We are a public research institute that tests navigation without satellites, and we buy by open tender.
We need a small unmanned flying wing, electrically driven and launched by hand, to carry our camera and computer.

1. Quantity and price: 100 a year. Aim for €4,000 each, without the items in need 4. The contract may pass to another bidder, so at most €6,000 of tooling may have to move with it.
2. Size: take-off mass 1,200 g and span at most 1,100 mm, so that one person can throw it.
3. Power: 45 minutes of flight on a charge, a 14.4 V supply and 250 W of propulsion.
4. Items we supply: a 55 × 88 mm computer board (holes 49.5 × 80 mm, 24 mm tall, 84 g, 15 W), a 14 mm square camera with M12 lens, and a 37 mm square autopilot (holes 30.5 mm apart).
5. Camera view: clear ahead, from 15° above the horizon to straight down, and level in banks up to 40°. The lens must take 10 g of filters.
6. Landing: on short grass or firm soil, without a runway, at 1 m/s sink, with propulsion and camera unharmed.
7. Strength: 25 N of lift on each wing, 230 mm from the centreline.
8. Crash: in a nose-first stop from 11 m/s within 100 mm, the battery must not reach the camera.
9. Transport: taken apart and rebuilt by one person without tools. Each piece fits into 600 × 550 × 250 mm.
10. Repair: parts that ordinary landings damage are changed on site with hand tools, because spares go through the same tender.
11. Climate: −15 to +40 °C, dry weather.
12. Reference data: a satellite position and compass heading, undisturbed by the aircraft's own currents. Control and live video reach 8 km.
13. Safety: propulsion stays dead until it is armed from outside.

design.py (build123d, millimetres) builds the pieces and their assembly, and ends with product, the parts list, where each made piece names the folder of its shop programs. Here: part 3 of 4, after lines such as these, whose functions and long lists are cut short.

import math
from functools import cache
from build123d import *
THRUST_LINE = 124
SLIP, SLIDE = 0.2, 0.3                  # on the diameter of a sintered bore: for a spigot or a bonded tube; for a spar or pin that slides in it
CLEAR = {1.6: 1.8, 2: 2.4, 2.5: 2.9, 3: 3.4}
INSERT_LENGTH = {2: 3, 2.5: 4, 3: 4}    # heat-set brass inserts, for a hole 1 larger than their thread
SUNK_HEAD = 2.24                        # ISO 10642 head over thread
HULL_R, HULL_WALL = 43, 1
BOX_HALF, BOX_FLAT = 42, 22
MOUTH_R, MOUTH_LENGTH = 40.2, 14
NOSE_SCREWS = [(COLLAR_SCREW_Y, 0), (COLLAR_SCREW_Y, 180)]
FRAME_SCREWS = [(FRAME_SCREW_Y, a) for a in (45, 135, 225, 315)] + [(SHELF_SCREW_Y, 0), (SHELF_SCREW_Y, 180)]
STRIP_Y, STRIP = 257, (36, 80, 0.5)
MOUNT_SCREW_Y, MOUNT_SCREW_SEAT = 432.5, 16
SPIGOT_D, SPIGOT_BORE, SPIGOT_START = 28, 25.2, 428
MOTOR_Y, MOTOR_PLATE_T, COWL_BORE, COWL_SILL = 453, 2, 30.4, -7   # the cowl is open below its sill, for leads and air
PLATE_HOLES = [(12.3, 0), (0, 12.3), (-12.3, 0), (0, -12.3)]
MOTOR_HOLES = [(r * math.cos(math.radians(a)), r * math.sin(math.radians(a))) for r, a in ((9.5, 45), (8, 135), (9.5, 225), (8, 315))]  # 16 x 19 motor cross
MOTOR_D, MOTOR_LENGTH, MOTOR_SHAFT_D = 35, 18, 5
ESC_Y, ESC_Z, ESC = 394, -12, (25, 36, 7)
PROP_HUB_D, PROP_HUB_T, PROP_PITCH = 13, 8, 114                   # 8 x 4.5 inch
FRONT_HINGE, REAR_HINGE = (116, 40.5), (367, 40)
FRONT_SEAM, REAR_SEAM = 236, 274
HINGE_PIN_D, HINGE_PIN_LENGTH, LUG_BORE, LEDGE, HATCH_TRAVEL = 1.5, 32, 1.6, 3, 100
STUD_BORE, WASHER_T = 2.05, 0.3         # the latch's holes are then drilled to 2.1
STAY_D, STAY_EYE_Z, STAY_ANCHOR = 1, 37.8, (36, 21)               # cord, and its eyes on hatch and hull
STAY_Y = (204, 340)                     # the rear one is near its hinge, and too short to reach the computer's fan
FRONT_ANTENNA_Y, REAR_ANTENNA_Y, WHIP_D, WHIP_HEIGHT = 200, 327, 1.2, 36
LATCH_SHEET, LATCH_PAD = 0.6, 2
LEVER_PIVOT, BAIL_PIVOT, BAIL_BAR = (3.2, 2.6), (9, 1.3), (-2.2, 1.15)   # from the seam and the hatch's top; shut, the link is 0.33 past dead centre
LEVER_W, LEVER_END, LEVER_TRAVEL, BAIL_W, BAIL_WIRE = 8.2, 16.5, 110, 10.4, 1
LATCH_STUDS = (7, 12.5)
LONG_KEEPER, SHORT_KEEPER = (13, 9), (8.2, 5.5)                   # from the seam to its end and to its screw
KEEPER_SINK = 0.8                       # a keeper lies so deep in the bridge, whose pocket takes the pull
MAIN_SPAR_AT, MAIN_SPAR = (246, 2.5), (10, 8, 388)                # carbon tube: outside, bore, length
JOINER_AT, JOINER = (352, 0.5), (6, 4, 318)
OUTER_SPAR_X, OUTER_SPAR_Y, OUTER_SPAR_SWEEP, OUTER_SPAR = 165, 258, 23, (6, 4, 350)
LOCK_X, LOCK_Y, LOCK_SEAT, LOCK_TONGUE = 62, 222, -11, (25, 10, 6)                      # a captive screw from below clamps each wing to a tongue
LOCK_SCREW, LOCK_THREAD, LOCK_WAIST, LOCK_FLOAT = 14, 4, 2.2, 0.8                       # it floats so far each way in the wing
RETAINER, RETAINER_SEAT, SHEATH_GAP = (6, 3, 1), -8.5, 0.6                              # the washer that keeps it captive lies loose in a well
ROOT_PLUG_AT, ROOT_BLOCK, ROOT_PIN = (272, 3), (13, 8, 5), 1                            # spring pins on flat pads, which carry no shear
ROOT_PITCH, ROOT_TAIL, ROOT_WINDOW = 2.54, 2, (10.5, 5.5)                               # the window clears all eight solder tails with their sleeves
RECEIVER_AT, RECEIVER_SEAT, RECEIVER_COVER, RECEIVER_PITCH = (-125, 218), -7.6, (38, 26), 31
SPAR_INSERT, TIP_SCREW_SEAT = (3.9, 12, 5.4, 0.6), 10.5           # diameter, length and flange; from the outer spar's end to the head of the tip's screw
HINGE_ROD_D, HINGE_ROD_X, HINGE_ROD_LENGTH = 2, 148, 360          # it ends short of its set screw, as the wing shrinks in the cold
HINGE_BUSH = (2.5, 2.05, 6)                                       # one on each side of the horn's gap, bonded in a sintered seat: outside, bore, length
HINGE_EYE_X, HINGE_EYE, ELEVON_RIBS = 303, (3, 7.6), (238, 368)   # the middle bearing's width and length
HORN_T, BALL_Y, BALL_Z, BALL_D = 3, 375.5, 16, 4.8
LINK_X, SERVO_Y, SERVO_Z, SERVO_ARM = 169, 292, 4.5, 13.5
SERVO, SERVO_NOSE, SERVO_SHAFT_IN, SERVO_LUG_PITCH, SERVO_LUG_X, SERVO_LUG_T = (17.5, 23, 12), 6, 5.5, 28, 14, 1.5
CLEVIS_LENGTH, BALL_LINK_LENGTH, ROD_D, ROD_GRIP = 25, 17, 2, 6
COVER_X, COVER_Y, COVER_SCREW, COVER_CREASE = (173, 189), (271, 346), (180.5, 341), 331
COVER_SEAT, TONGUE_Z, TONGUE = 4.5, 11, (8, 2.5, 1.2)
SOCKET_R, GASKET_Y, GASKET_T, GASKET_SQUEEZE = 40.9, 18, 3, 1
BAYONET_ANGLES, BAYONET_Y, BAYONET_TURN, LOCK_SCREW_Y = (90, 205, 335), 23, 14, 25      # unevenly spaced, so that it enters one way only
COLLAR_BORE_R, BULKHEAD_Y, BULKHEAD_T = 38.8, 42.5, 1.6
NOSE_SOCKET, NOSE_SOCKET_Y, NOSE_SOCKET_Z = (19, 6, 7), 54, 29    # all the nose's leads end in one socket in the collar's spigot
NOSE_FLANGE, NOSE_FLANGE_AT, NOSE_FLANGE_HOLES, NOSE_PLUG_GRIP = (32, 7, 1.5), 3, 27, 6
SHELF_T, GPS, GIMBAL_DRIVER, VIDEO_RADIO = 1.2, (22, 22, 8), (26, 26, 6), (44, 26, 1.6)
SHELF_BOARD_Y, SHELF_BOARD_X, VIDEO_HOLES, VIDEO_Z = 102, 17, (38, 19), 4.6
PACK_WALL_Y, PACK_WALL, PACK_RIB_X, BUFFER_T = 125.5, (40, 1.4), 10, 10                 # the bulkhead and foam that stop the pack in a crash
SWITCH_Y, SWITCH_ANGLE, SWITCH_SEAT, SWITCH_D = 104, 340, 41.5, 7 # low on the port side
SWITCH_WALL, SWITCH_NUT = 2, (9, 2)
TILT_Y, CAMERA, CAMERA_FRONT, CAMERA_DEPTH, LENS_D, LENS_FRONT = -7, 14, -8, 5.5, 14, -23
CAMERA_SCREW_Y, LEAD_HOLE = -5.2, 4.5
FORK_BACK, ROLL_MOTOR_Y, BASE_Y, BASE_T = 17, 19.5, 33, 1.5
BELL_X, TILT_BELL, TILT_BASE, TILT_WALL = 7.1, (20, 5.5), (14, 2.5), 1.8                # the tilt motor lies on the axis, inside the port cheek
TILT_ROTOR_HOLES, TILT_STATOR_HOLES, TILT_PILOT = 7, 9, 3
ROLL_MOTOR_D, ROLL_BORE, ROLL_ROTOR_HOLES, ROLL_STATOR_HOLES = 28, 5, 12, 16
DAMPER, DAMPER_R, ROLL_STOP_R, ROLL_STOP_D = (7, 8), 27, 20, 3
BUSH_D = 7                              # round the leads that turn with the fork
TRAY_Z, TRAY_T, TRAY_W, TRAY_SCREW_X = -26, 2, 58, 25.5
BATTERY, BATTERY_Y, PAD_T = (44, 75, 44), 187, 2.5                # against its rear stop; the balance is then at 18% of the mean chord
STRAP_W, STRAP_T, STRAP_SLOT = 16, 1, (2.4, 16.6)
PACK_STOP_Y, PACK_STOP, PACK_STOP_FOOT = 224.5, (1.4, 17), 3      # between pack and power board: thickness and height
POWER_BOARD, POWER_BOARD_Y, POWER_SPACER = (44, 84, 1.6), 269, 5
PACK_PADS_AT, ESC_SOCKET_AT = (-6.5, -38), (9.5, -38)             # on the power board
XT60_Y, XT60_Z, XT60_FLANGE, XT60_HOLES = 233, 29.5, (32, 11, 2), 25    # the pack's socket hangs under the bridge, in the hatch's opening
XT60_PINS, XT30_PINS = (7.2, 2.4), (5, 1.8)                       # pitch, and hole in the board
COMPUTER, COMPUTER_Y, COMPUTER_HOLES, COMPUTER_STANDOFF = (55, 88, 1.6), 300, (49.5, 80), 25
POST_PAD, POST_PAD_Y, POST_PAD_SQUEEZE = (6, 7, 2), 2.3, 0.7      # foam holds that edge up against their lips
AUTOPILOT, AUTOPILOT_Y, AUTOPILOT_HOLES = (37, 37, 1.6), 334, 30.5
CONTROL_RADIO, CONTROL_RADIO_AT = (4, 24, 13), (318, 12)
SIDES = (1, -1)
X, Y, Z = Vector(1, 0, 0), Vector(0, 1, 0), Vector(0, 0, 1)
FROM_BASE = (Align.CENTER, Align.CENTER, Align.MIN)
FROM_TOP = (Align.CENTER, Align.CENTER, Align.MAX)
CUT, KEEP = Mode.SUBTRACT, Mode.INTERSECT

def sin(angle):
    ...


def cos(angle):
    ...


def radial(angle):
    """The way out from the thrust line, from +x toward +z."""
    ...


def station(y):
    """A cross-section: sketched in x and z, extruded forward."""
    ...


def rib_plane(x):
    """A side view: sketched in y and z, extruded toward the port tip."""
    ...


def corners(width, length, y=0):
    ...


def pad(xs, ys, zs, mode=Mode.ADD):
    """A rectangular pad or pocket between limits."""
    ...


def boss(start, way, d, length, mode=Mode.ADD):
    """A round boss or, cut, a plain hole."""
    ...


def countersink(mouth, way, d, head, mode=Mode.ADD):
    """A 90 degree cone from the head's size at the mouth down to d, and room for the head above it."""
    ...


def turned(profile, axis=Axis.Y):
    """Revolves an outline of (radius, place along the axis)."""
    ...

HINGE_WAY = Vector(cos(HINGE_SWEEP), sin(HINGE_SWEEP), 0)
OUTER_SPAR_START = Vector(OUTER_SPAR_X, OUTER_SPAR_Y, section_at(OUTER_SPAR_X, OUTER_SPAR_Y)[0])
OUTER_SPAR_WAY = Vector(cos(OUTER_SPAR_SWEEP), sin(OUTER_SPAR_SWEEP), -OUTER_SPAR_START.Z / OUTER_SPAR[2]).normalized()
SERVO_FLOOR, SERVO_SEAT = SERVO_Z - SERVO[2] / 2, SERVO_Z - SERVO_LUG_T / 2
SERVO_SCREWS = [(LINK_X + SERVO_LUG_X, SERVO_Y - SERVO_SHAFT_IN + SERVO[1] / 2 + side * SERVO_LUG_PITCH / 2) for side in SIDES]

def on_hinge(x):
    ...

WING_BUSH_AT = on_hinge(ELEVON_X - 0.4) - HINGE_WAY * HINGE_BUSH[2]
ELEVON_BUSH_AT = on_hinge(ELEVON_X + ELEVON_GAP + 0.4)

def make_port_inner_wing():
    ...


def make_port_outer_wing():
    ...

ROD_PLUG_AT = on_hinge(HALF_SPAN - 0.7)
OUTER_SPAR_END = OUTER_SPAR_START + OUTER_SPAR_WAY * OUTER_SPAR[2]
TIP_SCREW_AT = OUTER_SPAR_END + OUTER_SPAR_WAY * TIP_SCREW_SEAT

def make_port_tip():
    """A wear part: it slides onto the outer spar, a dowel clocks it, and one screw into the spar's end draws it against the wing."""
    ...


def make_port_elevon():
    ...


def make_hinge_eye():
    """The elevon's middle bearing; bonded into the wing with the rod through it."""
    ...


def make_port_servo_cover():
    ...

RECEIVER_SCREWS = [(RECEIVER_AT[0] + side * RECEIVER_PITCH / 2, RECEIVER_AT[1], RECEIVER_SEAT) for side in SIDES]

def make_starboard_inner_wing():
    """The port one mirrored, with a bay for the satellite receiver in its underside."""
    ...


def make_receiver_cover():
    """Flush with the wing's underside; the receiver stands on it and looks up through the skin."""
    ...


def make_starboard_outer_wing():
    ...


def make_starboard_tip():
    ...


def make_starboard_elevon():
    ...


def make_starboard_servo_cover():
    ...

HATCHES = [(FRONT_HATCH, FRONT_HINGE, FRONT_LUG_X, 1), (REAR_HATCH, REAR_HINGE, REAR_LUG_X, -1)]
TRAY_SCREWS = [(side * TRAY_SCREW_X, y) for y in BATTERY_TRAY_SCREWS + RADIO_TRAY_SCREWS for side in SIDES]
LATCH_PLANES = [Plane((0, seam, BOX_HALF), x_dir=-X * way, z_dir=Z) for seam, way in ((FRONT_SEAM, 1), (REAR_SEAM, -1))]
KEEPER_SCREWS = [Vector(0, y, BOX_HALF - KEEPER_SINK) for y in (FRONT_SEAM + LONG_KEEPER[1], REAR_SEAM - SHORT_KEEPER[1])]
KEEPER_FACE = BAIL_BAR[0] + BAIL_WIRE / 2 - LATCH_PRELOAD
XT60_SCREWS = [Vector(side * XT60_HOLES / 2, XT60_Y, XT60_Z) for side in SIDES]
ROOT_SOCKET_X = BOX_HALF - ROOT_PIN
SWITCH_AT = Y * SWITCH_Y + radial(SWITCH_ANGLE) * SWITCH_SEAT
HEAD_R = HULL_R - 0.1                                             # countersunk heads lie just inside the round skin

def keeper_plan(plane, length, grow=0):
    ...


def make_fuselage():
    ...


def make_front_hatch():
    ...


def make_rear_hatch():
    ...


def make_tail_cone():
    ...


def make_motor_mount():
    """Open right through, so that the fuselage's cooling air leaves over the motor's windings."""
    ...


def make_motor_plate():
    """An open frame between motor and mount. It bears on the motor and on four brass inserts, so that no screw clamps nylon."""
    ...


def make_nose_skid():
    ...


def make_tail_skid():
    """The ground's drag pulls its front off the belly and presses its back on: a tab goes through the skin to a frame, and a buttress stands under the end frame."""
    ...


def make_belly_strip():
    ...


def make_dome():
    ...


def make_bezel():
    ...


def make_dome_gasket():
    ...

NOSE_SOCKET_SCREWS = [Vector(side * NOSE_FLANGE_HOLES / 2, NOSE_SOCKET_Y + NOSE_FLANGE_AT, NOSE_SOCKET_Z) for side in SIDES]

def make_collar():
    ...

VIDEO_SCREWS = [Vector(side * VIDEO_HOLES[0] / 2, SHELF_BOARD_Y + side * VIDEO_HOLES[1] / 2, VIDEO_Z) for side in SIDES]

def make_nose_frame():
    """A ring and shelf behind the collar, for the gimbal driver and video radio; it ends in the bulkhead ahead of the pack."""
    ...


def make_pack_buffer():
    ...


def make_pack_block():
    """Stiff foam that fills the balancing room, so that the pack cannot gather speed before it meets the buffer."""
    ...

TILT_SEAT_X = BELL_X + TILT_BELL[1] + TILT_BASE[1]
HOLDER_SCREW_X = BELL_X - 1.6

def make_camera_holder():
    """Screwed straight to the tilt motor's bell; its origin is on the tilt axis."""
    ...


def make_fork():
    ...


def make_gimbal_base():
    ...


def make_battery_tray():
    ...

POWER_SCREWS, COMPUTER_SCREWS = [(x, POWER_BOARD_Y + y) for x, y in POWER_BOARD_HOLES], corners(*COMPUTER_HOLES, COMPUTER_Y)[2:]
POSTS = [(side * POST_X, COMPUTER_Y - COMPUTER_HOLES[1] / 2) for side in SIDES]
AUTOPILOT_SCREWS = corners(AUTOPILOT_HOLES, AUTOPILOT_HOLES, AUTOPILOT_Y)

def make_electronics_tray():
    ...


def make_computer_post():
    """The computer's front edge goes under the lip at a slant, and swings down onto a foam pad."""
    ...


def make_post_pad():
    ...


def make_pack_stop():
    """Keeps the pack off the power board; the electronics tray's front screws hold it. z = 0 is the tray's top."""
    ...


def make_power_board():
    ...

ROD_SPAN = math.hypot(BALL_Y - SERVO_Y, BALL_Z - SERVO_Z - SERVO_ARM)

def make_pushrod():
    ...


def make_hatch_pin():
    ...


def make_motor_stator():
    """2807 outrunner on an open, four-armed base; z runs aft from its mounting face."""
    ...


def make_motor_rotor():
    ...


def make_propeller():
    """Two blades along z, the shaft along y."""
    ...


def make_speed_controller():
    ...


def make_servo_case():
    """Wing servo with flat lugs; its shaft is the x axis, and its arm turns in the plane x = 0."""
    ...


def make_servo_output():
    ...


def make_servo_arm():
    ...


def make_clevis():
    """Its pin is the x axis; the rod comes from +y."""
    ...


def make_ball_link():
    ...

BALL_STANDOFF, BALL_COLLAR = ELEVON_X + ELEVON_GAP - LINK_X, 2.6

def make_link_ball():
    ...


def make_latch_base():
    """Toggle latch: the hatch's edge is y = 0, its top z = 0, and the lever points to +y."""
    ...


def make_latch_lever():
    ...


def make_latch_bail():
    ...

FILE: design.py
def keeper(length, screw_at):
    y, z = BAIL_BAR
    face, top = KEEPER_FACE, z + BAIL_WIRE / 2 + 0.05
    with BuildPart() as hook:
        extrude(keeper_plan(Plane.XY.offset(-KEEPER_SINK), length), KEEPER_SINK + LATCH_SHEET)
        boss((0, -screw_at, LATCH_SHEET), -Z, 2.2, 2, CUT)
        countersink((0, -screw_at, LATCH_SHEET), -Z, 2.2, SUNK_HEAD * 2, CUT)
        with BuildSketch(rib_plane(0)) as curl:
            Polygon((face, 0), (face + LATCH_SHEET, 0), (face + LATCH_SHEET, top + LATCH_SHEET), (y - 0.9, top + LATCH_SHEET), (y - 0.9, top), (face, top), align=None)
            fillet(curl.vertices().group_by(Axis.Y)[-1].sort_by(Axis.X)[-1], 0.9)
        extrude(amount=LEVER_W / 2 - 0.6, both=True)
    return hook.part


def make_long_keeper():
    return keeper(*LONG_KEEPER)


def make_short_keeper():
    return keeper(*SHORT_KEEPER)


def stay(hinge, lug_x, way, y):
    """A cord with a knot behind each eye, lying in a bight under the shut hatch; it comes taut before the hatch's edge meets the hull."""
    eye, anchor = Vector(lug_x, y, STAY_EYE_Z), Vector(STAY_ANCHOR[0], y, STAY_ANCHOR[1])
    pivot = Vector(0, *hinge)
    length = (pivot + (eye - pivot).rotate(Axis.X, way * HATCH_TRAVEL) - anchor).length
    bight = y - way * (length / 2 - 7.5)
    ends = eye - X * 1.5, anchor + Y * way * 1.5
    with BuildPart() as cord:
        with BuildLine() as path:
            FilletPolyline(ends[0], eye + X * 5.5, (24, bight, 29), (34, bight, anchor.Z), anchor - Y * way * 6, ends[1], radius=3)
        with BuildSketch(Plane(ends[0], z_dir=X)):
            Circle(STAY_D / 2)
        sweep(path=path.line)
        for end, out in zip(ends, (-X, Y * way)):
            boss(end, out, 2.6 * STAY_D, 2 * STAY_D)
    return cord.part


def make_front_stay():
    return stay(*HATCHES[0][1:], STAY_Y[0])


def make_rear_stay():
    return stay(*HATCHES[1][1:], STAY_Y[1])


def make_antenna():
    with BuildPart() as antenna:
        turned([(0, -7.5), (2, -7.5), (2, -1.5), (WHIP_D / 2, -1.5), (WHIP_D / 2, WHIP_HEIGHT), (0, WHIP_HEIGHT)], Axis.Z)
    return antenna.part


def make_camera():
    """14 mm camera with an M12 lens; its origin is on the tilt axis."""
    with BuildPart() as camera:
        with BuildSketch(station(CAMERA_FRONT + CAMERA_DEPTH)):
            RectangleRounded(CAMERA, CAMERA, 2)
        extrude(amount=CAMERA_DEPTH)
        r = LENS_D / 2
        turned([(0, CAMERA_FRONT), (r, CAMERA_FRONT), (r, LENS_FRONT + 5.5), (r - 1, LENS_FRONT + 5.3), (r - 1, LENS_FRONT + 4.7), (r, LENS_FRONT + 4.5), (r, LENS_FRONT + 0.6),
                (r - 0.6, LENS_FRONT), (r - 2, LENS_FRONT), (r - 3, LENS_FRONT + 0.8), (0, LENS_FRONT + 0.3)])
        pad((-2, 3), (CAMERA_FRONT + CAMERA_DEPTH, 1), (-1.7, 1.7))   # socket, open to starboard
        for side in SIDES:
            boss((side * CAMERA / 2, CAMERA_SCREW_Y, 0), -X * side, 1.6, 3, CUT)
    return camera.part


def make_tilt_stator():
    """Gimbal motor; z runs from its mounting face into it."""
    (d, length), end = TILT_BASE, TILT_BASE[1] + TILT_BELL[1]
    with BuildPart() as stator:
        turned([(0, 0), (d / 2, 0), (d / 2, length + 0.3), (8, length + 0.3), (8, end - 2.9), (1.53, end - 2.9), (1.53, 1), (0, 1)], Axis.Z)
        with GridLocations(TILT_STATOR_HOLES, 0, 2, 1):
            Cylinder(1, length + 0.5, align=FROM_BASE, mode=CUT)
    return stator.part


def make_tilt_rotor():
    r, start, end = TILT_BELL[0] / 2, TILT_BASE[1], TILT_BASE[1] + TILT_BELL[1]
    with BuildPart() as rotor:
        turned([(0, 1.1), (1.5, 1.1), (1.5, end - 2.8), (8.3, end - 2.8), (8.3, start), (r, start), (r, end - 0.5), (r - 0.5, end), (TILT_PILOT / 2, end), (TILT_PILOT / 2, end + 1),
                (TILT_PILOT / 2 - 0.3, end + 1.3), (0, end + 1.3)], Axis.Z)
        with Locations((0, 0, end)):
            with GridLocations(0, TILT_ROTOR_HOLES, 1, 2):
                Cylinder(0.8, 2.8, align=FROM_TOP, mode=CUT)
    return rotor.part


ROLL_LENGTH = BASE_Y - ROLL_MOTOR_Y


def make_roll_stator():
    """Hollow-shaft gimbal motor; z runs forward from its mounting face."""
    with BuildPart() as stator:
        turned([(3.53, 0), (ROLL_MOTOR_D / 2, 0), (ROLL_MOTOR_D / 2, 3.5), (11, 3.5), (11, ROLL_LENGTH - 3.6), (3.53, ROLL_LENGTH - 3.6)], Axis.Z)
        with PolarLocations(ROLL_STATOR_HOLES / 2, 4):
            Cylinder(1, 4.5, align=FROM_BASE, mode=CUT)
    return stator.part


def make_roll_rotor():
    r = ROLL_MOTOR_D / 2
    with BuildPart() as rotor:
        turned([(ROLL_BORE / 2, 0.3), (3.5, 0.3), (3.5, ROLL_LENGTH - 3.5), (11.4, ROLL_LENGTH - 3.5), (11.4, 3.8), (r, 3.8), (r, ROLL_LENGTH - 0.6), (r - 0.6, ROLL_LENGTH),
                (ROLL_BORE / 2, ROLL_LENGTH)], Axis.Z)
        with Locations((0, 0, ROLL_LENGTH)):
            with PolarLocations(ROLL_ROTOR_HOLES / 2, 4, 45):
                Cylinder(1, 3.5, align=FROM_TOP, mode=CUT)
    return rotor.part


def make_cable_bush():
    r, bore_r = (BUSH_D - 0.1) / 2, ROLL_BORE / 2
    with BuildPart() as bush:
        turned([(bore_r, -BASE_T), (r - 0.2, -BASE_T), (r, 0.2 - BASE_T), (r, 0), (r + 1, 0), (r + 1, 1), (bore_r + 0.6, 1), (bore_r, 0.4)], Axis.Z)
    return bush.part


DAMPER_STUD = 4.5


def make_damper():
    d, height = DAMPER
    with BuildPart() as damper:
        turned([(0, -DAMPER_STUD), (1.5, -DAMPER_STUD), (1.5, 0), (d / 2, 0), (d / 2, 2), (d / 2 - 0.6, height / 2), (d / 2, height - 2), (d / 2, height), (1.5, height),
                (1.5, height - 4.5), (0, height - 4.5)], Axis.Z)
    return damper.part


def make_computer():
    """Compact carrier with its 70 x 45 module in the 260-contact socket."""
    width, length, thick = COMPUTER
    with BuildPart() as computer:
        with BuildSketch():
            RectangleRounded(width, length, 2.5)
            with Locations(corners(*COMPUTER_HOLES)):
                Circle(CLEAR[2] / 2, mode=CUT)
        extrude(amount=thick)
        pad((-26, -19), (-36, 36), (thick, 7))                    # module socket
        pad((-22, 23), (-35, 35), (5, 6.2))                       # module
        pad((-9, 11), (-12, 12), (6.2, 8))                        # processor
        for y in (-29, 29):
            boss((20, y, thick), Z, 4, 3.5)
        for xs, ys in (((-18, -8), (-44, -38)), ((-4, 4), (-44, -39)), ((8, 17), (-44, -39)), ((-18, -8), (38, 44)), ((6, 16), (39, 44))):   # sockets
            pad(xs, ys, (thick, thick + 4.5))
    return computer.part


def make_computer_cooler():
    with BuildPart() as cooler:
        pad((-19, 21), (-29, 29), (8, 10))
        with Locations((1, 0, 10)):
            with GridLocations(3.25, 0, 13, 1):
                Box(1, 58, 12, align=FROM_BASE)
        pad((-14, 16), (-15, 15), (16, 24))                       # fan
        boss((1, 0, 17), Z, 28, 8, CUT)
        boss((1, 0, 16.5), Z, 11, 7)
        with Locations((1, 0, 20.5)):
            with PolarLocations(9, 7):
                Box(8.5, 5.5, 0.6, rotation=(40, 0, 0))
    return cooler.part


def make_autopilot():
    width, length, thick = AUTOPILOT
    with BuildPart() as board:
        with BuildSketch():
            RectangleRounded(width, length, 3)
            with Locations(corners(AUTOPILOT_HOLES, AUTOPILOT_HOLES)):
                Circle(3.2 / 2, mode=CUT)
        extrude(amount=thick)
        pad((-6, 6), (-6, 6), (thick, thick + 1.4))               # processor
        with Locations((0, 0, thick)):
            with PolarLocations(16, 4):
                Box(5, 18, 4.3, align=FROM_BASE)                  # sockets
    return board.part


def module(width, length, height):
    """A small board with a screening can and a socket at each end."""
    with BuildPart() as unit:
        with BuildSketch():
            RectangleRounded(width, length, 1.5)
        extrude(amount=1.2)
        pad((2 - width / 2, width / 2 - 2), (5 - length / 2, length / 2 - 5), (1.2, height))
        for end in SIDES:
            pad((2 - width / 2, width / 2 - 2), (end * (length / 2 - 4.2), end * length / 2), (1.2, min(height, 5)))
    return unit.part


def make_satellite_receiver():
    return module(*GPS)


def make_gimbal_driver():
    return module(*GIMBAL_DRIVER)


def make_video_radio():
    """With a finned heat sink, and a screw hole in two opposite corners."""
    width, length, thick = VIDEO_RADIO
    with BuildPart() as radio:
        with BuildSketch():
            RectangleRounded(width, length, 2.5)
            with Locations(corners(*VIDEO_HOLES)[1:3]):
                Circle(2.2 / 2, mode=CUT)
        extrude(amount=thick)
        pad((-16, 16), (-length / 2, length / 2), (thick, thick + 2.5))
        with Locations((0, 0, thick + 2.5)):
            with GridLocations(3.9, 0, 9, 1):
                Box(0.8, length, 10, align=FROM_BASE)
        pad((-width / 2, -17), (-5, 12), (thick, thick + 4))     # sockets
    return radio.part


def make_control_radio():
    return module(*CONTROL_RADIO[::-1])


def make_safety_switch():
    r = SWITCH_D / 2
    with BuildPart() as switch:
        turned([(0, -6), (r, -6), (r, 0), (r - 1, 0), (r - 1, 2.2), (0, 2.2)], Axis.Z)
        with BuildSketch():
            RegularPolygon(SWITCH_NUT[0] / 2, 6, major_radius=False)
        extrude(amount=1.2)
    return switch.part


def make_battery():
    with BuildPart() as pack:
        Box(*BATTERY, align=FROM_BASE)
        fillet(pack.edges().filter_by(Axis.Y), 10.5)
    return pack.part


def make_battery_pad():
    with BuildPart() as sheet:
        with BuildSketch():
            RectangleRounded(25, 50, 4)
        extrude(amount=PAD_T)
    return sheet.part


def make_board_spacer():
    with BuildPart() as spacer:
        add(nut(2, 3.5, POWER_SPACER))
        boss((0, 0, 1.6), -Z, 2, 1.6 + 4)
    return spacer.part


def make_battery_strap():
    """Round the pack and under the tray; z = 0 is the tray's underside."""
    width, height = BATTERY[0], TRAY_T + PAD_T + BATTERY[2]
    with BuildPart() as strap:
        with BuildSketch(Plane.XZ):
            for grow, mode in ((STRAP_T, Mode.ADD), (0, CUT)):
                with Locations((0, height - 15)):
                    RectangleRounded(width + 2 * grow, 30 + 2 * grow, 10.5 + grow, mode=mode)
                with Locations((0, -grow)):
                    Rectangle(width + 2 * grow, height - 15 + grow, align=(Align.CENTER, Align.MIN), mode=mode)
        extrude(amount=STRAP_W / 2, both=True)
    return strap.part


XT60, XT30 = (15.8, 8.2, 12), (10.2, 5.2, 8)


def keyed(width, depth, z):
    """The outline of an XT shell: two corners are cut off, so that it goes in one way only."""
    with BuildSketch(Plane.XY.offset(z)) as outline:
        Rectangle(width, depth)
        chamfer(outline.vertices().group_by(Axis.X)[0], depth / 3)
    return outline.sketch


def power_socket(width, depth, height):
    with BuildPart() as shell:
        extrude(keyed(width, depth, 0), height)
        extrude(keyed(width - 1.6, depth - 1.6, height / 3), height, mode=CUT)
    return shell.part


def power_plug(width, depth, height, grip):
    with BuildPart() as plug:
        extrude(keyed(width - 1.56, depth - 1.56, height / 3), height)     # a light push fit
        extrude(keyed(width, depth, height), grip)
    return plug.part


XT60_GRIP, XT30_GRIP, XT60_SEAT, XT60_CUP = 16, 5.6, 8, 4


def make_battery_socket():
    """For a panel: a flange with two holes, and two solder cups behind."""
    with BuildPart() as socket:
        with BuildSketch(Plane.XY.offset(XT60_SEAT)):
            RectangleRounded(*XT60_FLANGE[:2], 3)
            add(keyed(XT60[0] - 1, XT60[1] - 1, 0), mode=CUT)
            with GridLocations(XT60_HOLES, 0, 2, 1):
                Circle(3.2 / 2, mode=CUT)
        extrude(amount=XT60_FLANGE[2])
        add(power_socket(*XT60))
        with GridLocations(XT60_PINS[0], 0, 2, 1):
            Cylinder(2.2, XT60_CUP, align=FROM_TOP)
    return socket.part


def make_battery_plug():
    return power_plug(*XT60, XT60_GRIP)


def make_controller_socket():
    return power_socket(*XT30)


def make_controller_plug():
    return power_plug(*XT30, XT30_GRIP)


def make_nose_socket():
    """For a panel: a keyed shell in a flange with two holes."""
    with BuildPart() as socket:
        with BuildSketch(Plane.XY.offset(NOSE_FLANGE_AT)):
            RectangleRounded(*NOSE_FLANGE[:2], 2)
            add(keyed(NOSE_SOCKET[0] - 1, NOSE_SOCKET[1] - 1, 0), mode=CUT)
            with GridLocations(NOSE_FLANGE_HOLES, 0, 2, 1):
                Circle(2.2 / 2, mode=CUT)
        extrude(amount=NOSE_FLANGE[2])
        add(power_socket(*NOSE_SOCKET))
    return socket.part


def make_nose_plug():
    return power_plug(*NOSE_SOCKET, NOSE_PLUG_GRIP)


def make_root_socket():
    """Eight spring pins, drawn at their working height: they stand 1.6 higher when free, and have 0.7 of stroke left."""
    with BuildPart() as block:
        Box(*ROOT_BLOCK, align=FROM_TOP)
        with Locations((0, 0, ROOT_PIN)):
            with GridLocations(ROOT_PITCH, ROOT_PITCH, 4, 2):
                Cylinder(0.5, ROOT_PIN + ROOT_BLOCK[2] + ROOT_TAIL, align=FROM_TOP)
    return block.part


def make_root_plug():
    """Eight flat pads, 2.2 across, in its face z = 0, and their solder tails behind."""
    with BuildPart() as block:
        Box(*ROOT_BLOCK, align=FROM_BASE)
        chamfer(block.edges().group_by(Axis.Z)[-1], 0.4)
        with Locations((0, 0, ROOT_BLOCK[2])):
            with GridLocations(ROOT_PITCH, ROOT_PITCH, 4, 2):
                Cylinder(0.5, ROOT_TAIL, align=FROM_BASE)
    return block.part


def make_spar_insert():
    d, length, flange, flange_t = SPAR_INSERT
    with BuildPart() as plug:
        turned([(1.5, -length), (d / 2 - 0.2, -length), (d / 2, 0.2 - length), (d / 2, 0), (flange / 2, 0), (flange / 2, flange_t), (1.5, flange_t)], Axis.Z)
    return plug.part


def make_wing_lock():
    """Tall knurled thumb screw, waisted behind its thread."""
    waist = LOCK_THREAD - LOCK_SCREW
    with BuildPart() as lock:
        turned([(0, -LOCK_SCREW), (1.2, -LOCK_SCREW), (1.5, 0.3 - LOCK_SCREW), (1.5, waist), (LOCK_WAIST / 2, waist), (LOCK_WAIST / 2, 0),
                (3, 0), (3, 5), (5.7, 5), (6, 5.3), (6, 7.2), (5.7, 7.5), (0, 7.5)], Axis.Z)
    return lock.part


def tube(outside, inside, length):
    with BuildPart() as part:
        Cylinder(outside / 2, length, align=FROM_BASE)
        if inside:
            Cylinder(inside / 2, length, align=FROM_BASE, mode=CUT)
    return part.part


def spar(outside, inside, length):
    with BuildPart() as part:
        add(tube(outside, inside, length))
        chamfer(part.edges().filter_by(GeomType.CIRCLE).group_by(SortBy.RADIUS)[-1], max(outside / 15, 0.4))
    return part.part


# ---------------------------------------------------------------- standard parts

def screw(kind, d, length):
    """ISO 7045 "pan", ISO 7380 "button", ISO 4762 "cap", ISO 10642 "sunk" or ISO 4026 "set" screw."""
    r = d / 2
    head = {"pan": [(d, 0), (d, 0.35 * d), (0.6 * d, 0.8 * d), (0, 0.8 * d)],
            "button": [(0.95 * d, 0), (0.95 * d, 0.1 * d), (0.75 * d, 0.38 * d), (0.4 * d, 0.55 * d), (0, 0.55 * d)],
            "cap": [(0.95 * d, 0), (0.95 * d, 0.9 * d), (0.87 * d, d), (0, d)],
            "set": [(0, 0)],
            "sunk": [(SUNK_HEAD * r, 0), (0, 0)]}[kind]
    neck = -(SUNK_HEAD - 1) * r if kind == "sunk" else 0
    with BuildPart() as part:
        turned([(0, -length), (0.8 * r, -length), (r, 0.2 * r - length), (r, neck), *head], Axis.Z)
        with BuildSketch(Plane.XY.offset(head[-1][1])):
            if kind == "pan":
                Rectangle(1.05 * d, 0.24 * d)
                Rectangle(0.24 * d, 1.05 * d)
            else:
                RegularPolygon((0.24 if kind == "set" else 0.33) * d, 6, major_radius=False)
        extrude(amount=-0.4 * d, mode=CUT)
    return part.part


def nut(d, flats, height, collar=0):
    with BuildPart() as part:
        with BuildSketch():
            RegularPolygon(flats / 2, 6, major_radius=False)
        extrude(amount=height)
        if collar:
            Cylinder(0.46 * flats, height + collar, align=FROM_BASE)
        Cylinder(d / 2, height + collar, align=FROM_BASE, mode=CUT)
    return part.part


def insert(thread):
    with BuildPart() as part:
        Cylinder((thread + 1) / 2, INSERT_LENGTH[thread], align=FROM_TOP)
        Cylinder(thread / 2, INSERT_LENGTH[thread], align=FROM_TOP, mode=CUT)
    return part.part


# ---------------------------------------------------------------- assembly

DATUM = Pos(0, 0, THRUST_LINE)


def at(point, way=Z, across=None):
    """Stands a piece at a point of the airframe, with its z axis along way."""
    return DATUM * Plane(point, x_dir=across, z_dir=way).location


def world(*point):
    return list(Vector(*point) + Z * THRUST_LINE)


def sided(point, side):
    x, y, z = point
    return Vector(side * x, y, z)


def linkage(side, run=0):
    """A place on the pushrod's line, so far behind the clevis pin; the starboard linkage is the port one turned over."""
    slope = math.degrees(math.asin((BALL_Z - SERVO_Z - SERVO_ARM) / ROD_SPAN))
    return DATUM * Pos(side * LINK_X, SERVO_Y, SERVO_Z + SERVO_ARM) * Rot(slope, 0, 0) * Pos(0, run, 0) * Rot(0, 90 - 90 * side, 0)


def servo_shaft(side):
    return DATUM * Pos(side * LINK_X, SERVO_Y, SERVO_Z)


def numbered(name, *numbers):
    return [f"{name}-{n}" for n in numbers]


def put(copies, way=None, travel=30, **more):
    step = {"put": [copies] if isinstance(copies, str) else copies, **more}
    return step if way is None else {**step, "from": list(way), "travel": travel}


def group(name, *steps):
    return {"group": name, "steps": list(steps)}


def lead(d, colours, *points, body="airframe", across=X, pitch=None):
    """Cores side by side through points of the airframe; a name among the points changes the body that carries those after it. They start a pitch apart."""
    stops = []
    for point in points:
        if isinstance(point, str):
            body = point
        else:
            stops.append((body, Vector(point)))
    runs = [(b - a).normalized() for (_, a), (_, b) in zip(stops, stops[1:])]
    ways = [runs[0], *((a + b).normalized() for a, b in zip(runs, runs[1:])), runs[-1]]
    sides = [across := (across - way * across.dot(way)).normalized() for way in ways]
    steps = [pitch or d] * 2 + [d] * len(stops)
    return [{"d": d, "finish": f"{colour} rubber",
             "through": [[name, world(point + side * step * (k - (len(colours) - 1) / 2)), list(way)] for (name, point), way, side, step in zip(stops, ways, sides, steps)]}
            for k, colour in enumerate(colours)]


if __name__ == "__main__":
    TRAY_TOP = TRAY_Z + TRAY_T
    BOARD_Z = TRAY_TOP + POWER_SPACER
    BOARD_TOP, COMPUTER_Z, AUTOPILOT_Z = BOARD_Z + POWER_BOARD[2], TRAY_TOP + COMPUTER_STANDOFF, TRAY_TOP + DAMPER[1]
    PROP_Y = MOTOR_Y + MOTOR_LENGTH
    DAMPERS = [radial(45 + 90 * k) * DAMPER_R for k in range(4)]
    LATCHES = [DATUM * plane.location for plane in LATCH_PLANES]
    LATCH_NUTS = [seam - way * stud for seam, way in ((FRONT_SEAM, 1), (REAR_SEAM, -1)) for stud in LATCH_STUDS]
    NOSE_INSERTS = [(y, a, MOUTH_R - SLIP - 0.1) for y, a in NOSE_SCREWS + FRAME_SCREWS] + [(LOCK_SCREW_Y, 270, SOCKET_R - SLIP - 0.1)]
    # Inserts: the piece that each is set in, its mouth, and the way out
    M2_INSERTS = [*[(f"{name} inner wing-1", sided(p, s), Z) for name, s in zip(("Port", "Starboard"), SIDES)
                    for p in (*((x, y, SERVO_SEAT) for x, y in SERVO_SCREWS), (*COVER_SCREW, COVER_SEAT))],
                  *[("Starboard inner wing-1", p, -Z) for p in RECEIVER_SCREWS],
                  *[("Fuselage-1", p, Z) for p in [(x, y, TRAY_Z) for x, y in TRAY_SCREWS] + KEEPER_SCREWS],
                  *[("Motor mount-1", (x, MOTOR_Y - MOTOR_PLATE_T, z), Y) for x, z in PLATE_HOLES],
                  *[("Nose frame-1", p, Z) for p in VIDEO_SCREWS],
                  *[(f"Computer post-{n}", (x, y, TRAY_TOP), -Z) for n, (x, y) in enumerate(POSTS, 1)],
                  *[("Collar-1", p, Y) for p in NOSE_SOCKET_SCREWS]]
    M3_INSERTS = [*[row for name, s in zip(("Port", "Starboard"), SIDES) for row in (
                        ("Fuselage-1", (s * LOCK_X, LOCK_Y, LOCK_TONGUE[2] / 2), Z),
                        (f"{name} tip-1", sided(ROD_PLUG_AT, s), sided(HINGE_WAY, s)), ("Motor mount-1", (0, MOUNT_SCREW_Y, s * ((SPIGOT_D - SLIP) / 2 - 0.2)), Z * s))],
                  *[("Fuselage-1", p, -Y) for p in XT60_SCREWS]]
    on_board = lambda x, y: (x, POWER_BOARD_Y + y, BOARD_TOP)
    tilt_motor = at((TILT_SEAT_X, TILT_Y, 0), -X, -Y)
    pack_socket = at((0, XT60_Y + XT60_SEAT, XT60_Z), -Y, X)
    controller_socket = at(on_board(*ESC_SOCKET_AT), Z, -X)       # its cut corners, which mark minus, lie to port
    nose_socket = at((0, NOSE_SOCKET_Y, NOSE_SOCKET_Z), Y, X)
    roll_motor = at((0, BASE_Y, 0), -Y, X)
    motor = at((0, MOTOR_Y, 0), Y, -X)

    servo_case, servo_output, servo_arm, clevis, pushrod, ball_link, link_ball = (
        make_servo_case(), make_servo_output(), make_servo_arm(), make_clevis(), make_pushrod(), make_ball_link(), make_link_ball())
    latch_base, latch_lever, latch_bail, antenna, damper = make_latch_base(), make_latch_lever(), make_latch_bail(), make_antenna(), make_damper()
    root_socket, root_plug, wing_lock, post_pad = make_root_socket(), make_root_plug(), make_wing_lock(), make_post_pad()
    outer_spar, hinge_rod, hinge_eye, hinge_pin = spar(*OUTER_SPAR), spar(HINGE_ROD_D, 0, HINGE_ROD_LENGTH), make_hinge_eye(), make_hatch_pin()
    spar_insert, hinge_bush, retainer, button_3x16 = make_spar_insert(), tube(*HINGE_BUSH), tube(*RETAINER), screw("button", 3, 16)
    spacer, standoff, post = make_board_spacer(), tube(4, 2, COMPUTER_STANDOFF), make_computer_post()
    pan_1_6x5, pan_2x4, pan_2x5, pan_2x6, pan_2x8 = screw("pan", 1.6, 5), *(screw("pan", 2, n) for n in (4, 5, 6, 8))
    cap_1_6x4, cap_2x14, sunk_2x5, sunk_2_5x6 = screw("cap", 1.6, 4), screw("cap", 2, 14), screw("sunk", 2, 5), screw("sunk", 2.5, 6)
    button_3x5, button_3x6, set_3x3, washer_2 = screw("button", 3, 5), screw("button", 3, 6), screw("set", 3, 3), tube(5, 2.2, WASHER_T)
    nut_2, lock_nut_2, nut_3, insert_2, insert_2_5, insert_3 = nut(2, 4, 1.6), nut(2, 4, 1.6, 0.6), nut(3, 5.5, 2.4), insert(2), insert(2.5), insert(3)

    assembly = Compound(children=[
        DATUM * make_fuselage(),  # Fuselage-1
        DATUM * make_tail_cone(),  # Tail cone-1
        at((0, STRIP_Y, -BOX_HALF - STRIP[2])) * make_belly_strip(),  # Belly strip-1
        DATUM * make_nose_skid(),  # Nose skid-1

        DATUM * make_tail_skid(),  # Tail skid-1
        DATUM * make_port_inner_wing(),  # Port inner wing-1
        DATUM * make_starboard_inner_wing(),  # Starboard inner wing-1
        DATUM * make_port_outer_wing(),  # Port outer wing-1
        DATUM * make_starboard_outer_wing(),  # Starboard outer wing-1
        DATUM * make_port_tip(),  # Port tip-1
        DATUM * make_starboard_tip(),  # Starboard tip-1
        DATUM * make_port_elevon(),  # Port elevon-1
        DATUM * make_starboard_elevon(),  # Starboard elevon-1
        DATUM * make_port_servo_cover(),  # Port servo cover-1
        DATUM * make_starboard_servo_cover(),  # Starboard servo cover-1
        at((-MAIN_SPAR[2] / 2, *MAIN_SPAR_AT), X) * spar(*MAIN_SPAR),  # Main spar-1
        at((-JOINER[2] / 2, *JOINER_AT), X) * spar(*JOINER),  # Rear joiner-1
        *[at(sided(OUTER_SPAR_START, s), sided(OUTER_SPAR_WAY, s)) * outer_spar for s in SIDES],  # Outer spar
        *[at(sided(OUTER_SPAR_END, s), sided(OUTER_SPAR_WAY, s)) * spar_insert for s in SIDES],  # Spar insert
        *[at(sided(TIP_SCREW_AT, s), sided(OUTER_SPAR_WAY, s)) * button_3x16 for s in SIDES],  # Tip screw
        *[at(sided(on_hinge(HINGE_ROD_X), s), sided(HINGE_WAY, s)) * hinge_rod for s in SIDES],  # Hinge rod
        *[at(sided(on_hinge(HINGE_EYE_X), s), sided(HINGE_WAY, s), sided(Z.cross(HINGE_WAY), s)) * hinge_eye for s in SIDES],  # Hinge eye
        *[at(sided(p, s), sided(HINGE_WAY, s)) * hinge_bush for s in SIDES for p in (WING_BUSH_AT, ELEVON_BUSH_AT)],  # Hinge bush
        *[at(sided(ROD_PLUG_AT, s), sided(HINGE_WAY, s)) * set_3x3 for s in SIDES],  # Rod plug
        *[at((s * LOCK_X, LOCK_Y, LOCK_SEAT), -Z) * wing_lock for s in SIDES],  # Wing lock
        *[at((s * LOCK_X, LOCK_Y, RETAINER_SEAT)) * retainer for s in SIDES],  # Retaining washer
        *[at((s * ROOT_SOCKET_X, *ROOT_PLUG_AT), X * s, Y) * root_socket for s in SIDES],  # Root socket
        *[at((s * BOX_HALF, *ROOT_PLUG_AT), X * s, Y) * root_plug for s in SIDES],  # Root plug
        DATUM * make_receiver_cover(),  # Receiver cover-1
        at((*RECEIVER_AT, RECEIVER_SEAT), Z, X) * make_satellite_receiver(),  # Satellite receiver-1
        *[at(Vector(p) - Z, -Z) * pan_2x4 for p in RECEIVER_SCREWS],  # Receiver screw
        *[at(p, way) * insert_2 for _, p, way in M2_INSERTS],  # Insert M2
        *[at(p, way) * insert_3 for _, p, way in M3_INSERTS],  # Insert M3

        *[servo_shaft(s) * Rot(0, 90 - 90 * s, 0) * servo_case for s in SIDES],  # Servo case
        *[servo_shaft(s) * Rot(0, 0, 90 - 90 * s) * servo_output for s in SIDES],  # Servo output
        *[servo_shaft(s) * Rot(0, 0, 90 - 90 * s) * servo_arm for s in SIDES],  # Servo arm
        *[at((s * (LINK_X - 0.8), SERVO_Y, SERVO_Z), -X * s) * pan_2x4 for s in SIDES],  # Arm screw
        *[at((s * x, y, SERVO_SEAT + SERVO_LUG_T)) * pan_2x4 for s in SIDES for x, y in SERVO_SCREWS],  # Servo screw
        *[at(sided((*COVER_SCREW, COVER_SEAT + 2), s)) * pan_2x5 for s in SIDES],  # Cover screw
        *[linkage(s) * clevis for s in SIDES],  # Clevis
        *[linkage(s) * Pos(2.1, 0, 0) * Rot(0, 90, 0) * pan_1_6x5 for s in SIDES],  # Clevis screw
        *[linkage(s, CLEVIS_LENGTH - ROD_GRIP) * Rot(-90, 0, 0) * pushrod for s in SIDES],  # Pushrod
        *[linkage(s, ROD_SPAN) * ball_link for s in SIDES],  # Ball link
        *[at((s * LINK_X, BALL_Y, BALL_Z), X * s) * link_ball for s in SIDES],  # Link ball
        *[at((s * (LINK_X - BALL_COLLAR), BALL_Y, BALL_Z), -X * s) * cap_2x14 for s in SIDES],  # Ball screw
        *[at((s * (LINK_X + BALL_STANDOFF + HORN_T), BALL_Y, BALL_Z), X * s) * lock_nut_2 for s in SIDES],  # Ball nut

        DATUM * make_front_hatch(),  # Front hatch-1
        DATUM * make_rear_hatch(),  # Rear hatch-1
        *[at((-HINGE_PIN_LENGTH / 2, *hinge), X) * hinge_pin for hinge in (FRONT_HINGE, REAR_HINGE)],  # Hatch pin
        *[place * latch_base for place in LATCHES],  # Latch base
        *[place * latch_lever for place in LATCHES],  # Latch lever
        *[place * latch_bail for place in LATCHES],  # Latch bail
        LATCHES[0] * make_long_keeper(),  # Front keeper-1
        LATCHES[1] * make_short_keeper(),  # Rear keeper-1
        *[at(p + Z * (KEEPER_SINK + LATCH_SHEET)) * sunk_2x5 for p in KEEPER_SCREWS],  # Keeper screw
        *[at((0, y, BOX_HALF - LATCH_PAD), -Z) * washer_2 for y in LATCH_NUTS],  # Latch washer
        *[at((0, y, BOX_HALF - LATCH_PAD - WASHER_T), -Z, X) * nut_2 for y in LATCH_NUTS],  # Latch nut
        DATUM * make_front_stay(),  # Front stay-1
        DATUM * make_rear_stay(),  # Rear stay-1
        *[at((0, y, BOX_HALF)) * antenna for y in (FRONT_ANTENNA_Y, REAR_ANTENNA_Y)],  # Antenna

        DATUM * make_motor_mount(),  # Motor mount-1
        *[at((0, MOUNT_SCREW_Y, s * MOUNT_SCREW_SEAT), Z * s) * button_3x6 for s in SIDES],  # Mount screw
        at((0, MOTOR_Y, 0), -Y, X) * make_motor_plate(),  # Motor plate-1
        *[at((x, MOTOR_Y, z), Y) * pan_2x5 for x, z in PLATE_HOLES],  # Plate screw
        *[at((x, MOTOR_Y - MOTOR_PLATE_T, z), -Y) * button_3x6 for x, z in MOTOR_HOLES],  # Motor screw
        motor * make_motor_stator(),  # Motor stator-1
        motor * make_motor_rotor(),  # Motor rotor-1
        at((0, PROP_Y + PROP_HUB_T / 2, 0), Z, X) * make_propeller(),  # Propeller-1
        at((0, PROP_Y + PROP_HUB_T, 0), Y) * tube(10, 5.3, 1),  # Propeller washer-1
        at((0, PROP_Y + PROP_HUB_T + 1, 0), Y) * nut(5, 8, 4.7, 1.5),  # Propeller nut-1
        at((0, ESC_Y, ESC_Z), Z, X) * make_speed_controller(),  # Speed controller-1

        DATUM * make_collar(),  # Collar-1
        DATUM * make_bezel(),  # Bezel-1
        at((0, 0, 0), -Y, X) * make_dome(),  # Dome-1
        at((0, GASKET_Y, 0), Y) * make_dome_gasket(),  # Dome gasket-1
        nose_socket * make_nose_socket(),  # Nose socket-1
        nose_socket * make_nose_plug(),  # Nose plug-1
        *[at(p + Y * NOSE_FLANGE[2], Y) * pan_2x5 for p in NOSE_SOCKET_SCREWS],  # Flange screw
        DATUM * make_nose_frame(),  # Nose frame-1
        *[at(Y * y + radial(a) * r, radial(a)) * insert_2_5 for y, a, r in NOSE_INSERTS],  # Nose insert
        *[at(Y * y + radial(a) * (HULL_R if y == LOCK_SCREW_Y else HEAD_R), radial(a)) * sunk_2_5x6 for y, a, _ in NOSE_INSERTS],  # Nose screw
        at((0, PACK_WALL_Y + PACK_WALL[1], 0), Y, X) * make_pack_buffer(),  # Pack buffer-1
        at((0, PACK_WALL_Y + PACK_WALL[1] + BUFFER_T, 0), Y, X) * make_pack_block(),  # Pack block-1
        at((SHELF_BOARD_X, SHELF_BOARD_Y, -SHELF_T / 2), -Z, X) * make_gimbal_driver(),  # Gimbal driver-1
        at((0, SHELF_BOARD_Y, VIDEO_Z), Z, X) * make_video_radio(),  # Video radio-1
        *[at(p + Z * VIDEO_RADIO[2]) * pan_2x5 for p in VIDEO_SCREWS],  # Radio screw
        at(SWITCH_AT, radial(SWITCH_ANGLE), Y) * make_safety_switch(),  # Safety switch-1
        at(SWITCH_AT - radial(SWITCH_ANGLE) * SWITCH_WALL, -radial(SWITCH_ANGLE), Y) * nut(SWITCH_D, *SWITCH_NUT),  # Switch nut-1

        at((0, BASE_Y + BASE_T, 0), -Y, X) * make_gimbal_base(),  # Gimbal base-1
        at((0, BASE_Y + BASE_T, 0), Y) * make_cable_bush(),  # Cable bush-1
        *[at(p + Y * (BASE_Y + BASE_T), Y) * damper for p in DAMPERS],  # Damper
        *[at(p + Y * (BULKHEAD_Y + BULKHEAD_T), Y) * button_3x5 for p in DAMPERS],  # Damper screw
        *[at(p + Y * BASE_Y, -Y, Y.cross(p)) * nut_3 for p in DAMPERS],  # Damper nut
        roll_motor * make_roll_stator(),  # Roll stator-1
        roll_motor * make_roll_rotor(),  # Roll rotor-1
        *[at(radial(90 * k) * ROLL_STATOR_HOLES / 2 + Y * (BASE_Y + BASE_T), Y) * pan_2x5 for k in range(4)],  # Roll motor screw
        *[at(radial(45 + 90 * k) * ROLL_ROTOR_HOLES / 2 + Y * FORK_BACK, -Y) * pan_2x5 for k in range(4)],  # Roll motor screw
        DATUM * make_fork(),  # Fork-1
        tilt_motor * make_tilt_stator(),  # Tilt stator-1
        tilt_motor * make_tilt_rotor(),  # Tilt rotor-1
        *[at((TILT_SEAT_X + TILT_WALL, TILT_Y + s * TILT_STATOR_HOLES / 2, 0), X) * pan_2x4 for s in SIDES],  # Tilt motor screw
        at((0, TILT_Y, 0), Z, X) * make_camera_holder(),  # Camera holder-1
        *[at((HOLDER_SCREW_X, TILT_Y, s * TILT_ROTOR_HOLES / 2), -X) * cap_1_6x4 for s in SIDES],  # Holder screw
        at((0, TILT_Y, 0), Z, X) * make_camera(),  # Camera-1
        at((-CAMERA / 2 - 1.6, TILT_Y + CAMERA_SCREW_Y, 0), -X) * cap_1_6x4,  # Camera screw-1

        at((0, 0, TRAY_Z), Z, X) * make_battery_tray(),  # Battery tray-1
        at((0, 0, TRAY_Z), Z, X) * make_electronics_tray(),  # Electronics tray-1
        *[at((x, y, TRAY_TOP)) * pan_2x5 for x, y in TRAY_SCREWS[:4] + TRAY_SCREWS[6:]],  # Tray screw
        at((0, 0, TRAY_TOP), Z, X) * make_pack_stop(),  # Pack stop-1
        *[at((x, y, TRAY_TOP + PACK_STOP_FOOT)) * pan_2x8 for x, y in TRAY_SCREWS[4:6]],  # Stop screw
        at((0, BATTERY_Y, TRAY_TOP), Z, X) * make_battery_pad(),  # Battery pad-1
        at((0, BATTERY_Y, TRAY_TOP + PAD_T), Z, X) * make_battery(),  # Battery-1
        at((0, BATTERY_Y, TRAY_Z), Z, X) * make_battery_strap(),  # Battery strap-1
        at((0, POWER_BOARD_Y, BOARD_Z), Z, X) * make_power_board(),  # Power board-1
        *[at((x, y, TRAY_TOP)) * spacer for x, y in POWER_SCREWS],  # Board spacer
        *[at((x, y, BOARD_TOP)) * pan_2x4 for x, y in POWER_SCREWS],  # Board screw
        *[at((x, y, TRAY_Z), -Z, Y) * nut_2 for x, y in POWER_SCREWS],  # Board nut
        pack_socket * make_battery_socket(),  # Battery socket-1
        pack_socket * make_battery_plug(),  # Battery plug-1
        *[at(p - Y * XT60_FLANGE[2], -Y) * button_3x6 for p in XT60_SCREWS],  # Socket screw
        controller_socket * make_controller_socket(),  # Controller socket-1
        controller_socket * make_controller_plug(),  # Controller plug-1
        at((0, COMPUTER_Y, COMPUTER_Z), Z, X) * make_computer(),  # Computer-1
        at((0, COMPUTER_Y, COMPUTER_Z), Z, X) * make_computer_cooler(),  # Computer cooler-1
        *[at((x, y, TRAY_TOP), Z, X) * post for x, y in POSTS],  # Computer post
        *[at((x, y + POST_PAD_Y, COMPUTER_Z - POST_PAD[2] + POST_PAD_SQUEEZE), Z, X) * post_pad for x, y in POSTS],  # Post pad
        *[at((x, y, TRAY_Z), -Z) * pan_2x5 for x, y in POSTS],  # Tray screw
        *[at((x, y, TRAY_TOP)) * standoff for x, y in COMPUTER_SCREWS],  # Standoff
        *[at((x, y, z), way) * pan_2x6 for z, way in ((TRAY_Z, -Z), (COMPUTER_Z + COMPUTER[2], Z)) for x, y in COMPUTER_SCREWS],  # Standoff screw
        at((0, AUTOPILOT_Y, AUTOPILOT_Z), Z, X) * make_autopilot(),  # Autopilot-1
        *[at((x, y, TRAY_TOP)) * damper for x, y in AUTOPILOT_SCREWS],  # Damper
        *[at((x, y, AUTOPILOT_Z + AUTOPILOT[2])) * button_3x5 for x, y in AUTOPILOT_SCREWS],  # Damper screw
        *[at((x, y, TRAY_Z), -Z, Y) * nut_3 for x, y in AUTOPILOT_SCREWS],  # Damper nut
        at((HULL_WALL - BOX_HALF, *CONTROL_RADIO_AT), X, Z) * make_control_radio(),  # Control radio-1
    ])

    PALE, DARK, BLACK = "#bcc3cc plastic", "#424242 plastic", "#1c1c1c plastic"

    def made(name, material, finish):
        return {name: {"folder": name.lower().replace(" ", "_"), "material": material, "finish": finish}}

    def thread(d, start, end, male=False):
        return {"male": male, "d": d, "pitch": {1.6: 0.35, 2: 0.4, 3: 0.5, 5: 0.8, 7: 0.75}[d], "from": list(start), "to": list(end)}

    def unit(what, finish, grams, *threads, **more):
        return {"bought": what, "finish": finish, "grams": grams, **({"threads": list(threads)} if threads else {}), **more}

    SERVO_NAME = "digital wing servo 5 V 1 A, metal gears 250:1, 0.33 N m at stall"
    MOTOR_NAME = "brushless outrunner motor 2807, 900 rpm/V, 14.4 V 250 W"
    ROLL_NAME = "hollow-shaft brushless gimbal motor 2204 with encoder, 14.4 V 4 W"
    TILT_NAME = "brushless gimbal motor 1604 with encoder, 14.4 V 4 W"
    COMPUTER_NAME = "graphics computer module on compact carrier with heat sink and fan, 5 V 15 W"
    LATCH_NAME = "miniature toggle latch, stainless, with a link of 1 mm spring wire"
    pieces = {
        **{k: v for name in ("Fuselage", "Tail cone", "Motor mount", "Port inner wing", "Starboard inner wing", "Port outer wing", "Starboard outer wing",
                             "Nose frame", "Receiver cover", "Nose skid", "Tail skid") for k, v in made(name, "PA12", PALE).items()},
        **{k: v for name in ("Port tip", "Starboard tip", "Port elevon", "Starboard elevon", "Port servo cover", "Starboard servo cover", "Front hatch", "Rear hatch",
                             "Hinge eye", "Collar", "Bezel", "Fork", "Camera holder", "Computer post", "Pack stop") for k, v in made(name, "PA12", DARK).items()},
        **made("Dome", "PC", "clear"),
        **{k: v for name in ("Dome gasket", "Pack buffer", "Post pad") for k, v in made(name, "foam", "black rubber").items()},
        **made("Belly strip", "PET", PALE),
        **made("Pack block", "foam", "white plastic"),      # stiff PET foam
        **made("Battery tray", "plywood", "plywood"),
        **made("Electronics tray", "plywood", "plywood"),
        **made("Motor plate", "aluminium 5052-H32", "aluminium"),
        **made("Gimbal base", "aluminium 6061-T6", "aluminium"),
        **made("Pushrod", "stainless steel 304", "blackened steel"),
        **made("Hatch pin", "stainless spring steel 301", "stainless steel"),
        **made("Power board", "FR4", "green"),
        "Main spar": unit("carbon tube 10 x 8 x 388", BLACK, 17),
        "Rear joiner": unit("carbon tube 6 x 4 x 318", BLACK, 7.7),
        "Outer spar": unit("carbon tube 6 x 4 x 350", BLACK, 8.4),
        "Spar insert": unit("flanged bond-in insert M3 x 12 for a tube of 4 mm bore, anodised aluminium", "aluminium", 0.2, thread(3, (0, 0, SPAR_INSERT[3]), (0, 0, -SPAR_INSERT[1]))),
        "Hinge bush": unit("plain bush 2.05 x 2.5 x 6, drawn brass tube", "brass", 0.08),
        "Hinge rod": unit("carbon rod 2 x 360", BLACK, 1.8),
        "Wing lock": unit("captive knurled thumb screw M3x14, tall head as DIN 464, aluminium, with locking patch", "aluminium", 1.3,
                          thread(3, (0, 0, LOCK_THREAD - LOCK_SCREW), (0, 0, -LOCK_SCREW), True)),
        "Retaining washer": unit("threaded retaining washer 6 x 1 for M3 captive screws", "stainless steel", 0.17, thread(3, (0, 0, 0), (0, 0, RETAINER[2]))),
        "Root socket": unit("8-way spring-pin connector 2.54 mm, 3 A a pin, 2.3 mm stroke", BLACK, 0.9),
        "Root plug": unit("8-way gold target connector for spring pins 2.54 mm, 3 A a pad", BLACK, 0.8),
        "Servo case": unit(SERVO_NAME, BLACK, 10.5),
        "Servo output": unit(SERVO_NAME, "brass", 1, thread(2, (0.2, 0, 0), (5, 0, 0))),
        "Servo arm": unit("servo arm, nylon, 25-tooth spline", "white plastic", 0.3),
        "Clevis": unit("steel clevis M2", "steel", 1.2, thread(2, (0, CLEVIS_LENGTH, 0), (0, CLEVIS_LENGTH - ROD_GRIP - 1.2, 0)), thread(1.6, (-1.1, 0, 0), (-2.9, 0, 0))),
        "Ball link": unit("ball link M2 with 4.8 ball", BLACK, 0.3, thread(2, (0, -BALL_LINK_LENGTH, 0), (0, ROD_GRIP + 1.5 - BALL_LINK_LENGTH, 0))),
        "Link ball": unit("ball link M2 with 4.8 ball", "steel", 0.6),
        "Latch base": unit(LATCH_NAME, "stainless steel", 0.8, *(thread(2, (0, y, 0), (0, y, -LATCH_PAD - 2.5), True) for y in LATCH_STUDS)),
        "Latch lever": unit(LATCH_NAME, "blackened steel", 0.8),
        "Latch bail": unit(LATCH_NAME, "stainless steel", 0.25, material="stainless spring steel 301", flexible=True),
        "Front keeper": unit("long latch keeper, stainless", "blackened steel", 0.9),
        "Rear keeper": unit("short latch keeper, stainless", "stainless steel", 0.55),
        **{name: unit("braided polyester cord 1 mm, 400 N", "black fabric", 0.1, material="fabric") for name in ("Front stay", "Rear stay")},
        "Antenna": unit("whip antenna with coaxial lead", "#b4b4b4 plastic", 0.8),
        "Motor stator": unit(MOTOR_NAME, BLACK, 26, *(thread(3, (-x, y, 0), (-x, y, 4.5)) for x, y in MOTOR_HOLES)),
        "Motor rotor": unit(MOTOR_NAME, BLACK, 20, thread(5, (0, 0, MOTOR_LENGTH + 6), (0, 0, MOTOR_LENGTH + 16), True)),
        "Propeller": unit("pusher propeller 8 x 4.5 inch, glass-filled nylon", "#262626 plastic", 7),
        "Propeller washer": {"bought": "ISO7089 M5"},
        "Propeller nut": {"bought": "ISO7040 M5", "finish": "blackened steel"},
        "Speed controller": unit("brushless speed controller 14.4 V 30 A with brake", "#a01818 plastic", 10),
        "Satellite receiver": unit("satellite receiver with compass 5 V 0.3 W", "#c8b48c plastic", 7),
        "Gimbal driver": unit("two-axis brushless gimbal driver 14.4 V 8 W", "#203c78 plastic", 4),
        "Video radio": unit("video radio with finned heat sink, 14.4 V 3 W", "aluminium", 13),
        "Control radio": unit("control and telemetry radio 5 V 0.5 W", "#203c78 plastic", 2),
        "Safety switch": unit("safety push switch with lamp 3.3 V", "red plastic", 1, thread(SWITCH_D, (0, 0, 0), (0, 0, -6), True)),
        "Switch nut": unit("panel nut M7 x 0.75", "steel", 0.5, thread(SWITCH_D, (0, 0, 0), (0, 0, 2))),
        "Damper": unit("silicone vibration mount 7 x 8, M3 stud and socket", "#3c64b4 rubber", 0.7, thread(3, (0, 0, 0), (0, 0, -DAMPER_STUD), True),
                       thread(3, (0, 0, DAMPER[1]), (0, 0, DAMPER[1] - 4.5))),
        "Roll stator": unit(ROLL_NAME, BLACK, 11, *(thread(2, (*p, 0), (*p, 4.5)) for p in [(ROLL_STATOR_HOLES / 2 * cos(90 * k), ROLL_STATOR_HOLES / 2 * sin(90 * k)) for k in range(4)])),
        "Roll rotor": unit(ROLL_NAME, BLACK, 9, *(thread(2, (*p, ROLL_LENGTH), (*p, ROLL_LENGTH - 3.5)) for p in corners(*[ROLL_ROTOR_HOLES * cos(45)] * 2))),
        "Tilt stator": unit(TILT_NAME, BLACK, 5, *(thread(2, (s * TILT_STATOR_HOLES / 2, 0, 0), (s * TILT_STATOR_HOLES / 2, 0, 3)) for s in SIDES)),
        "Tilt rotor": unit(TILT_NAME, BLACK, 4, *(thread(1.6, *((0, s * TILT_ROTOR_HOLES / 2, TILT_SEAT_X - BELL_X - z) for z in (0, 2.8))) for s in SIDES)),
        "Camera": unit("14 mm camera with M12 lens and inertial sensor, 5 V 1 W", BLACK, 5.5, *(thread(1.6, *((s * (CAMERA / 2 - x), CAMERA_SCREW_Y, 0) for x in (0, 3))) for s in SIDES)),
        "Battery": unit("lithium-ion battery pack, four 21700 cells, 14.4 V 4.2 Ah, with 40 A fuse, protection and thermistor", "#2850a0 plastic", 285),
        "Battery strap": unit("hook-and-loop strap 16 x 250", "black fabric", 2, material="fabric"),
        "Battery pad": unit("self-adhesive hook-and-loop pad 25 x 50, both halves", "black fabric", 1.2, material="fabric"),
        "Battery socket": unit("XT60 panel socket, 30 A and 60 A in bursts", "yellow plastic", 4),
        "Battery plug": unit("XT60 plug with grip sheath, 30 A and 60 A in bursts", "yellow plastic", 4),
        "Controller socket": unit("XT30 socket for boards, 30 A in bursts and 15 A steady", "yellow plastic", 0.9),
        "Controller plug": unit("XT30 plug, 30 A in bursts and 15 A steady", "yellow plastic", 0.9),
        "Nose socket": unit("26-way keyed panel socket, two rows at 1.25 mm, 2 A a contact", BLACK, 1.2),
        "Nose plug": unit("26-way keyed cable plug, two rows at 1.25 mm, 2 A a contact", "white plastic", 0.9),
        "Computer": unit(COMPUTER_NAME, "#1e5a32 plastic", 48),
        "Computer cooler": unit(COMPUTER_NAME, "aluminium", 36),
        "Autopilot": unit("autopilot 30.5 mm with gyros, accelerometers and barometer, 5 V 1 W", "#28283c plastic", 8),
        "Cable bush": unit("nylon cable bush (grommet) 7 x 5", BLACK, 0.1, material="PA6"),
        "Board spacer": unit("brass hexagon standoff M2 x 5 with 4 mm stud", "brass", 0.4, thread(2, (0, 0, 0), (0, 0, -4), True), thread(2, (0, 0, POWER_SPACER), (0, 0, 1.6))),
        "Standoff": unit("aluminium standoff M2 x 25", "aluminium", 0.65, thread(2, (0, 0, 0), (0, 0, 8)), thread(2, (0, 0, COMPUTER_STANDOFF), (0, 0, COMPUTER_STANDOFF - 8))),
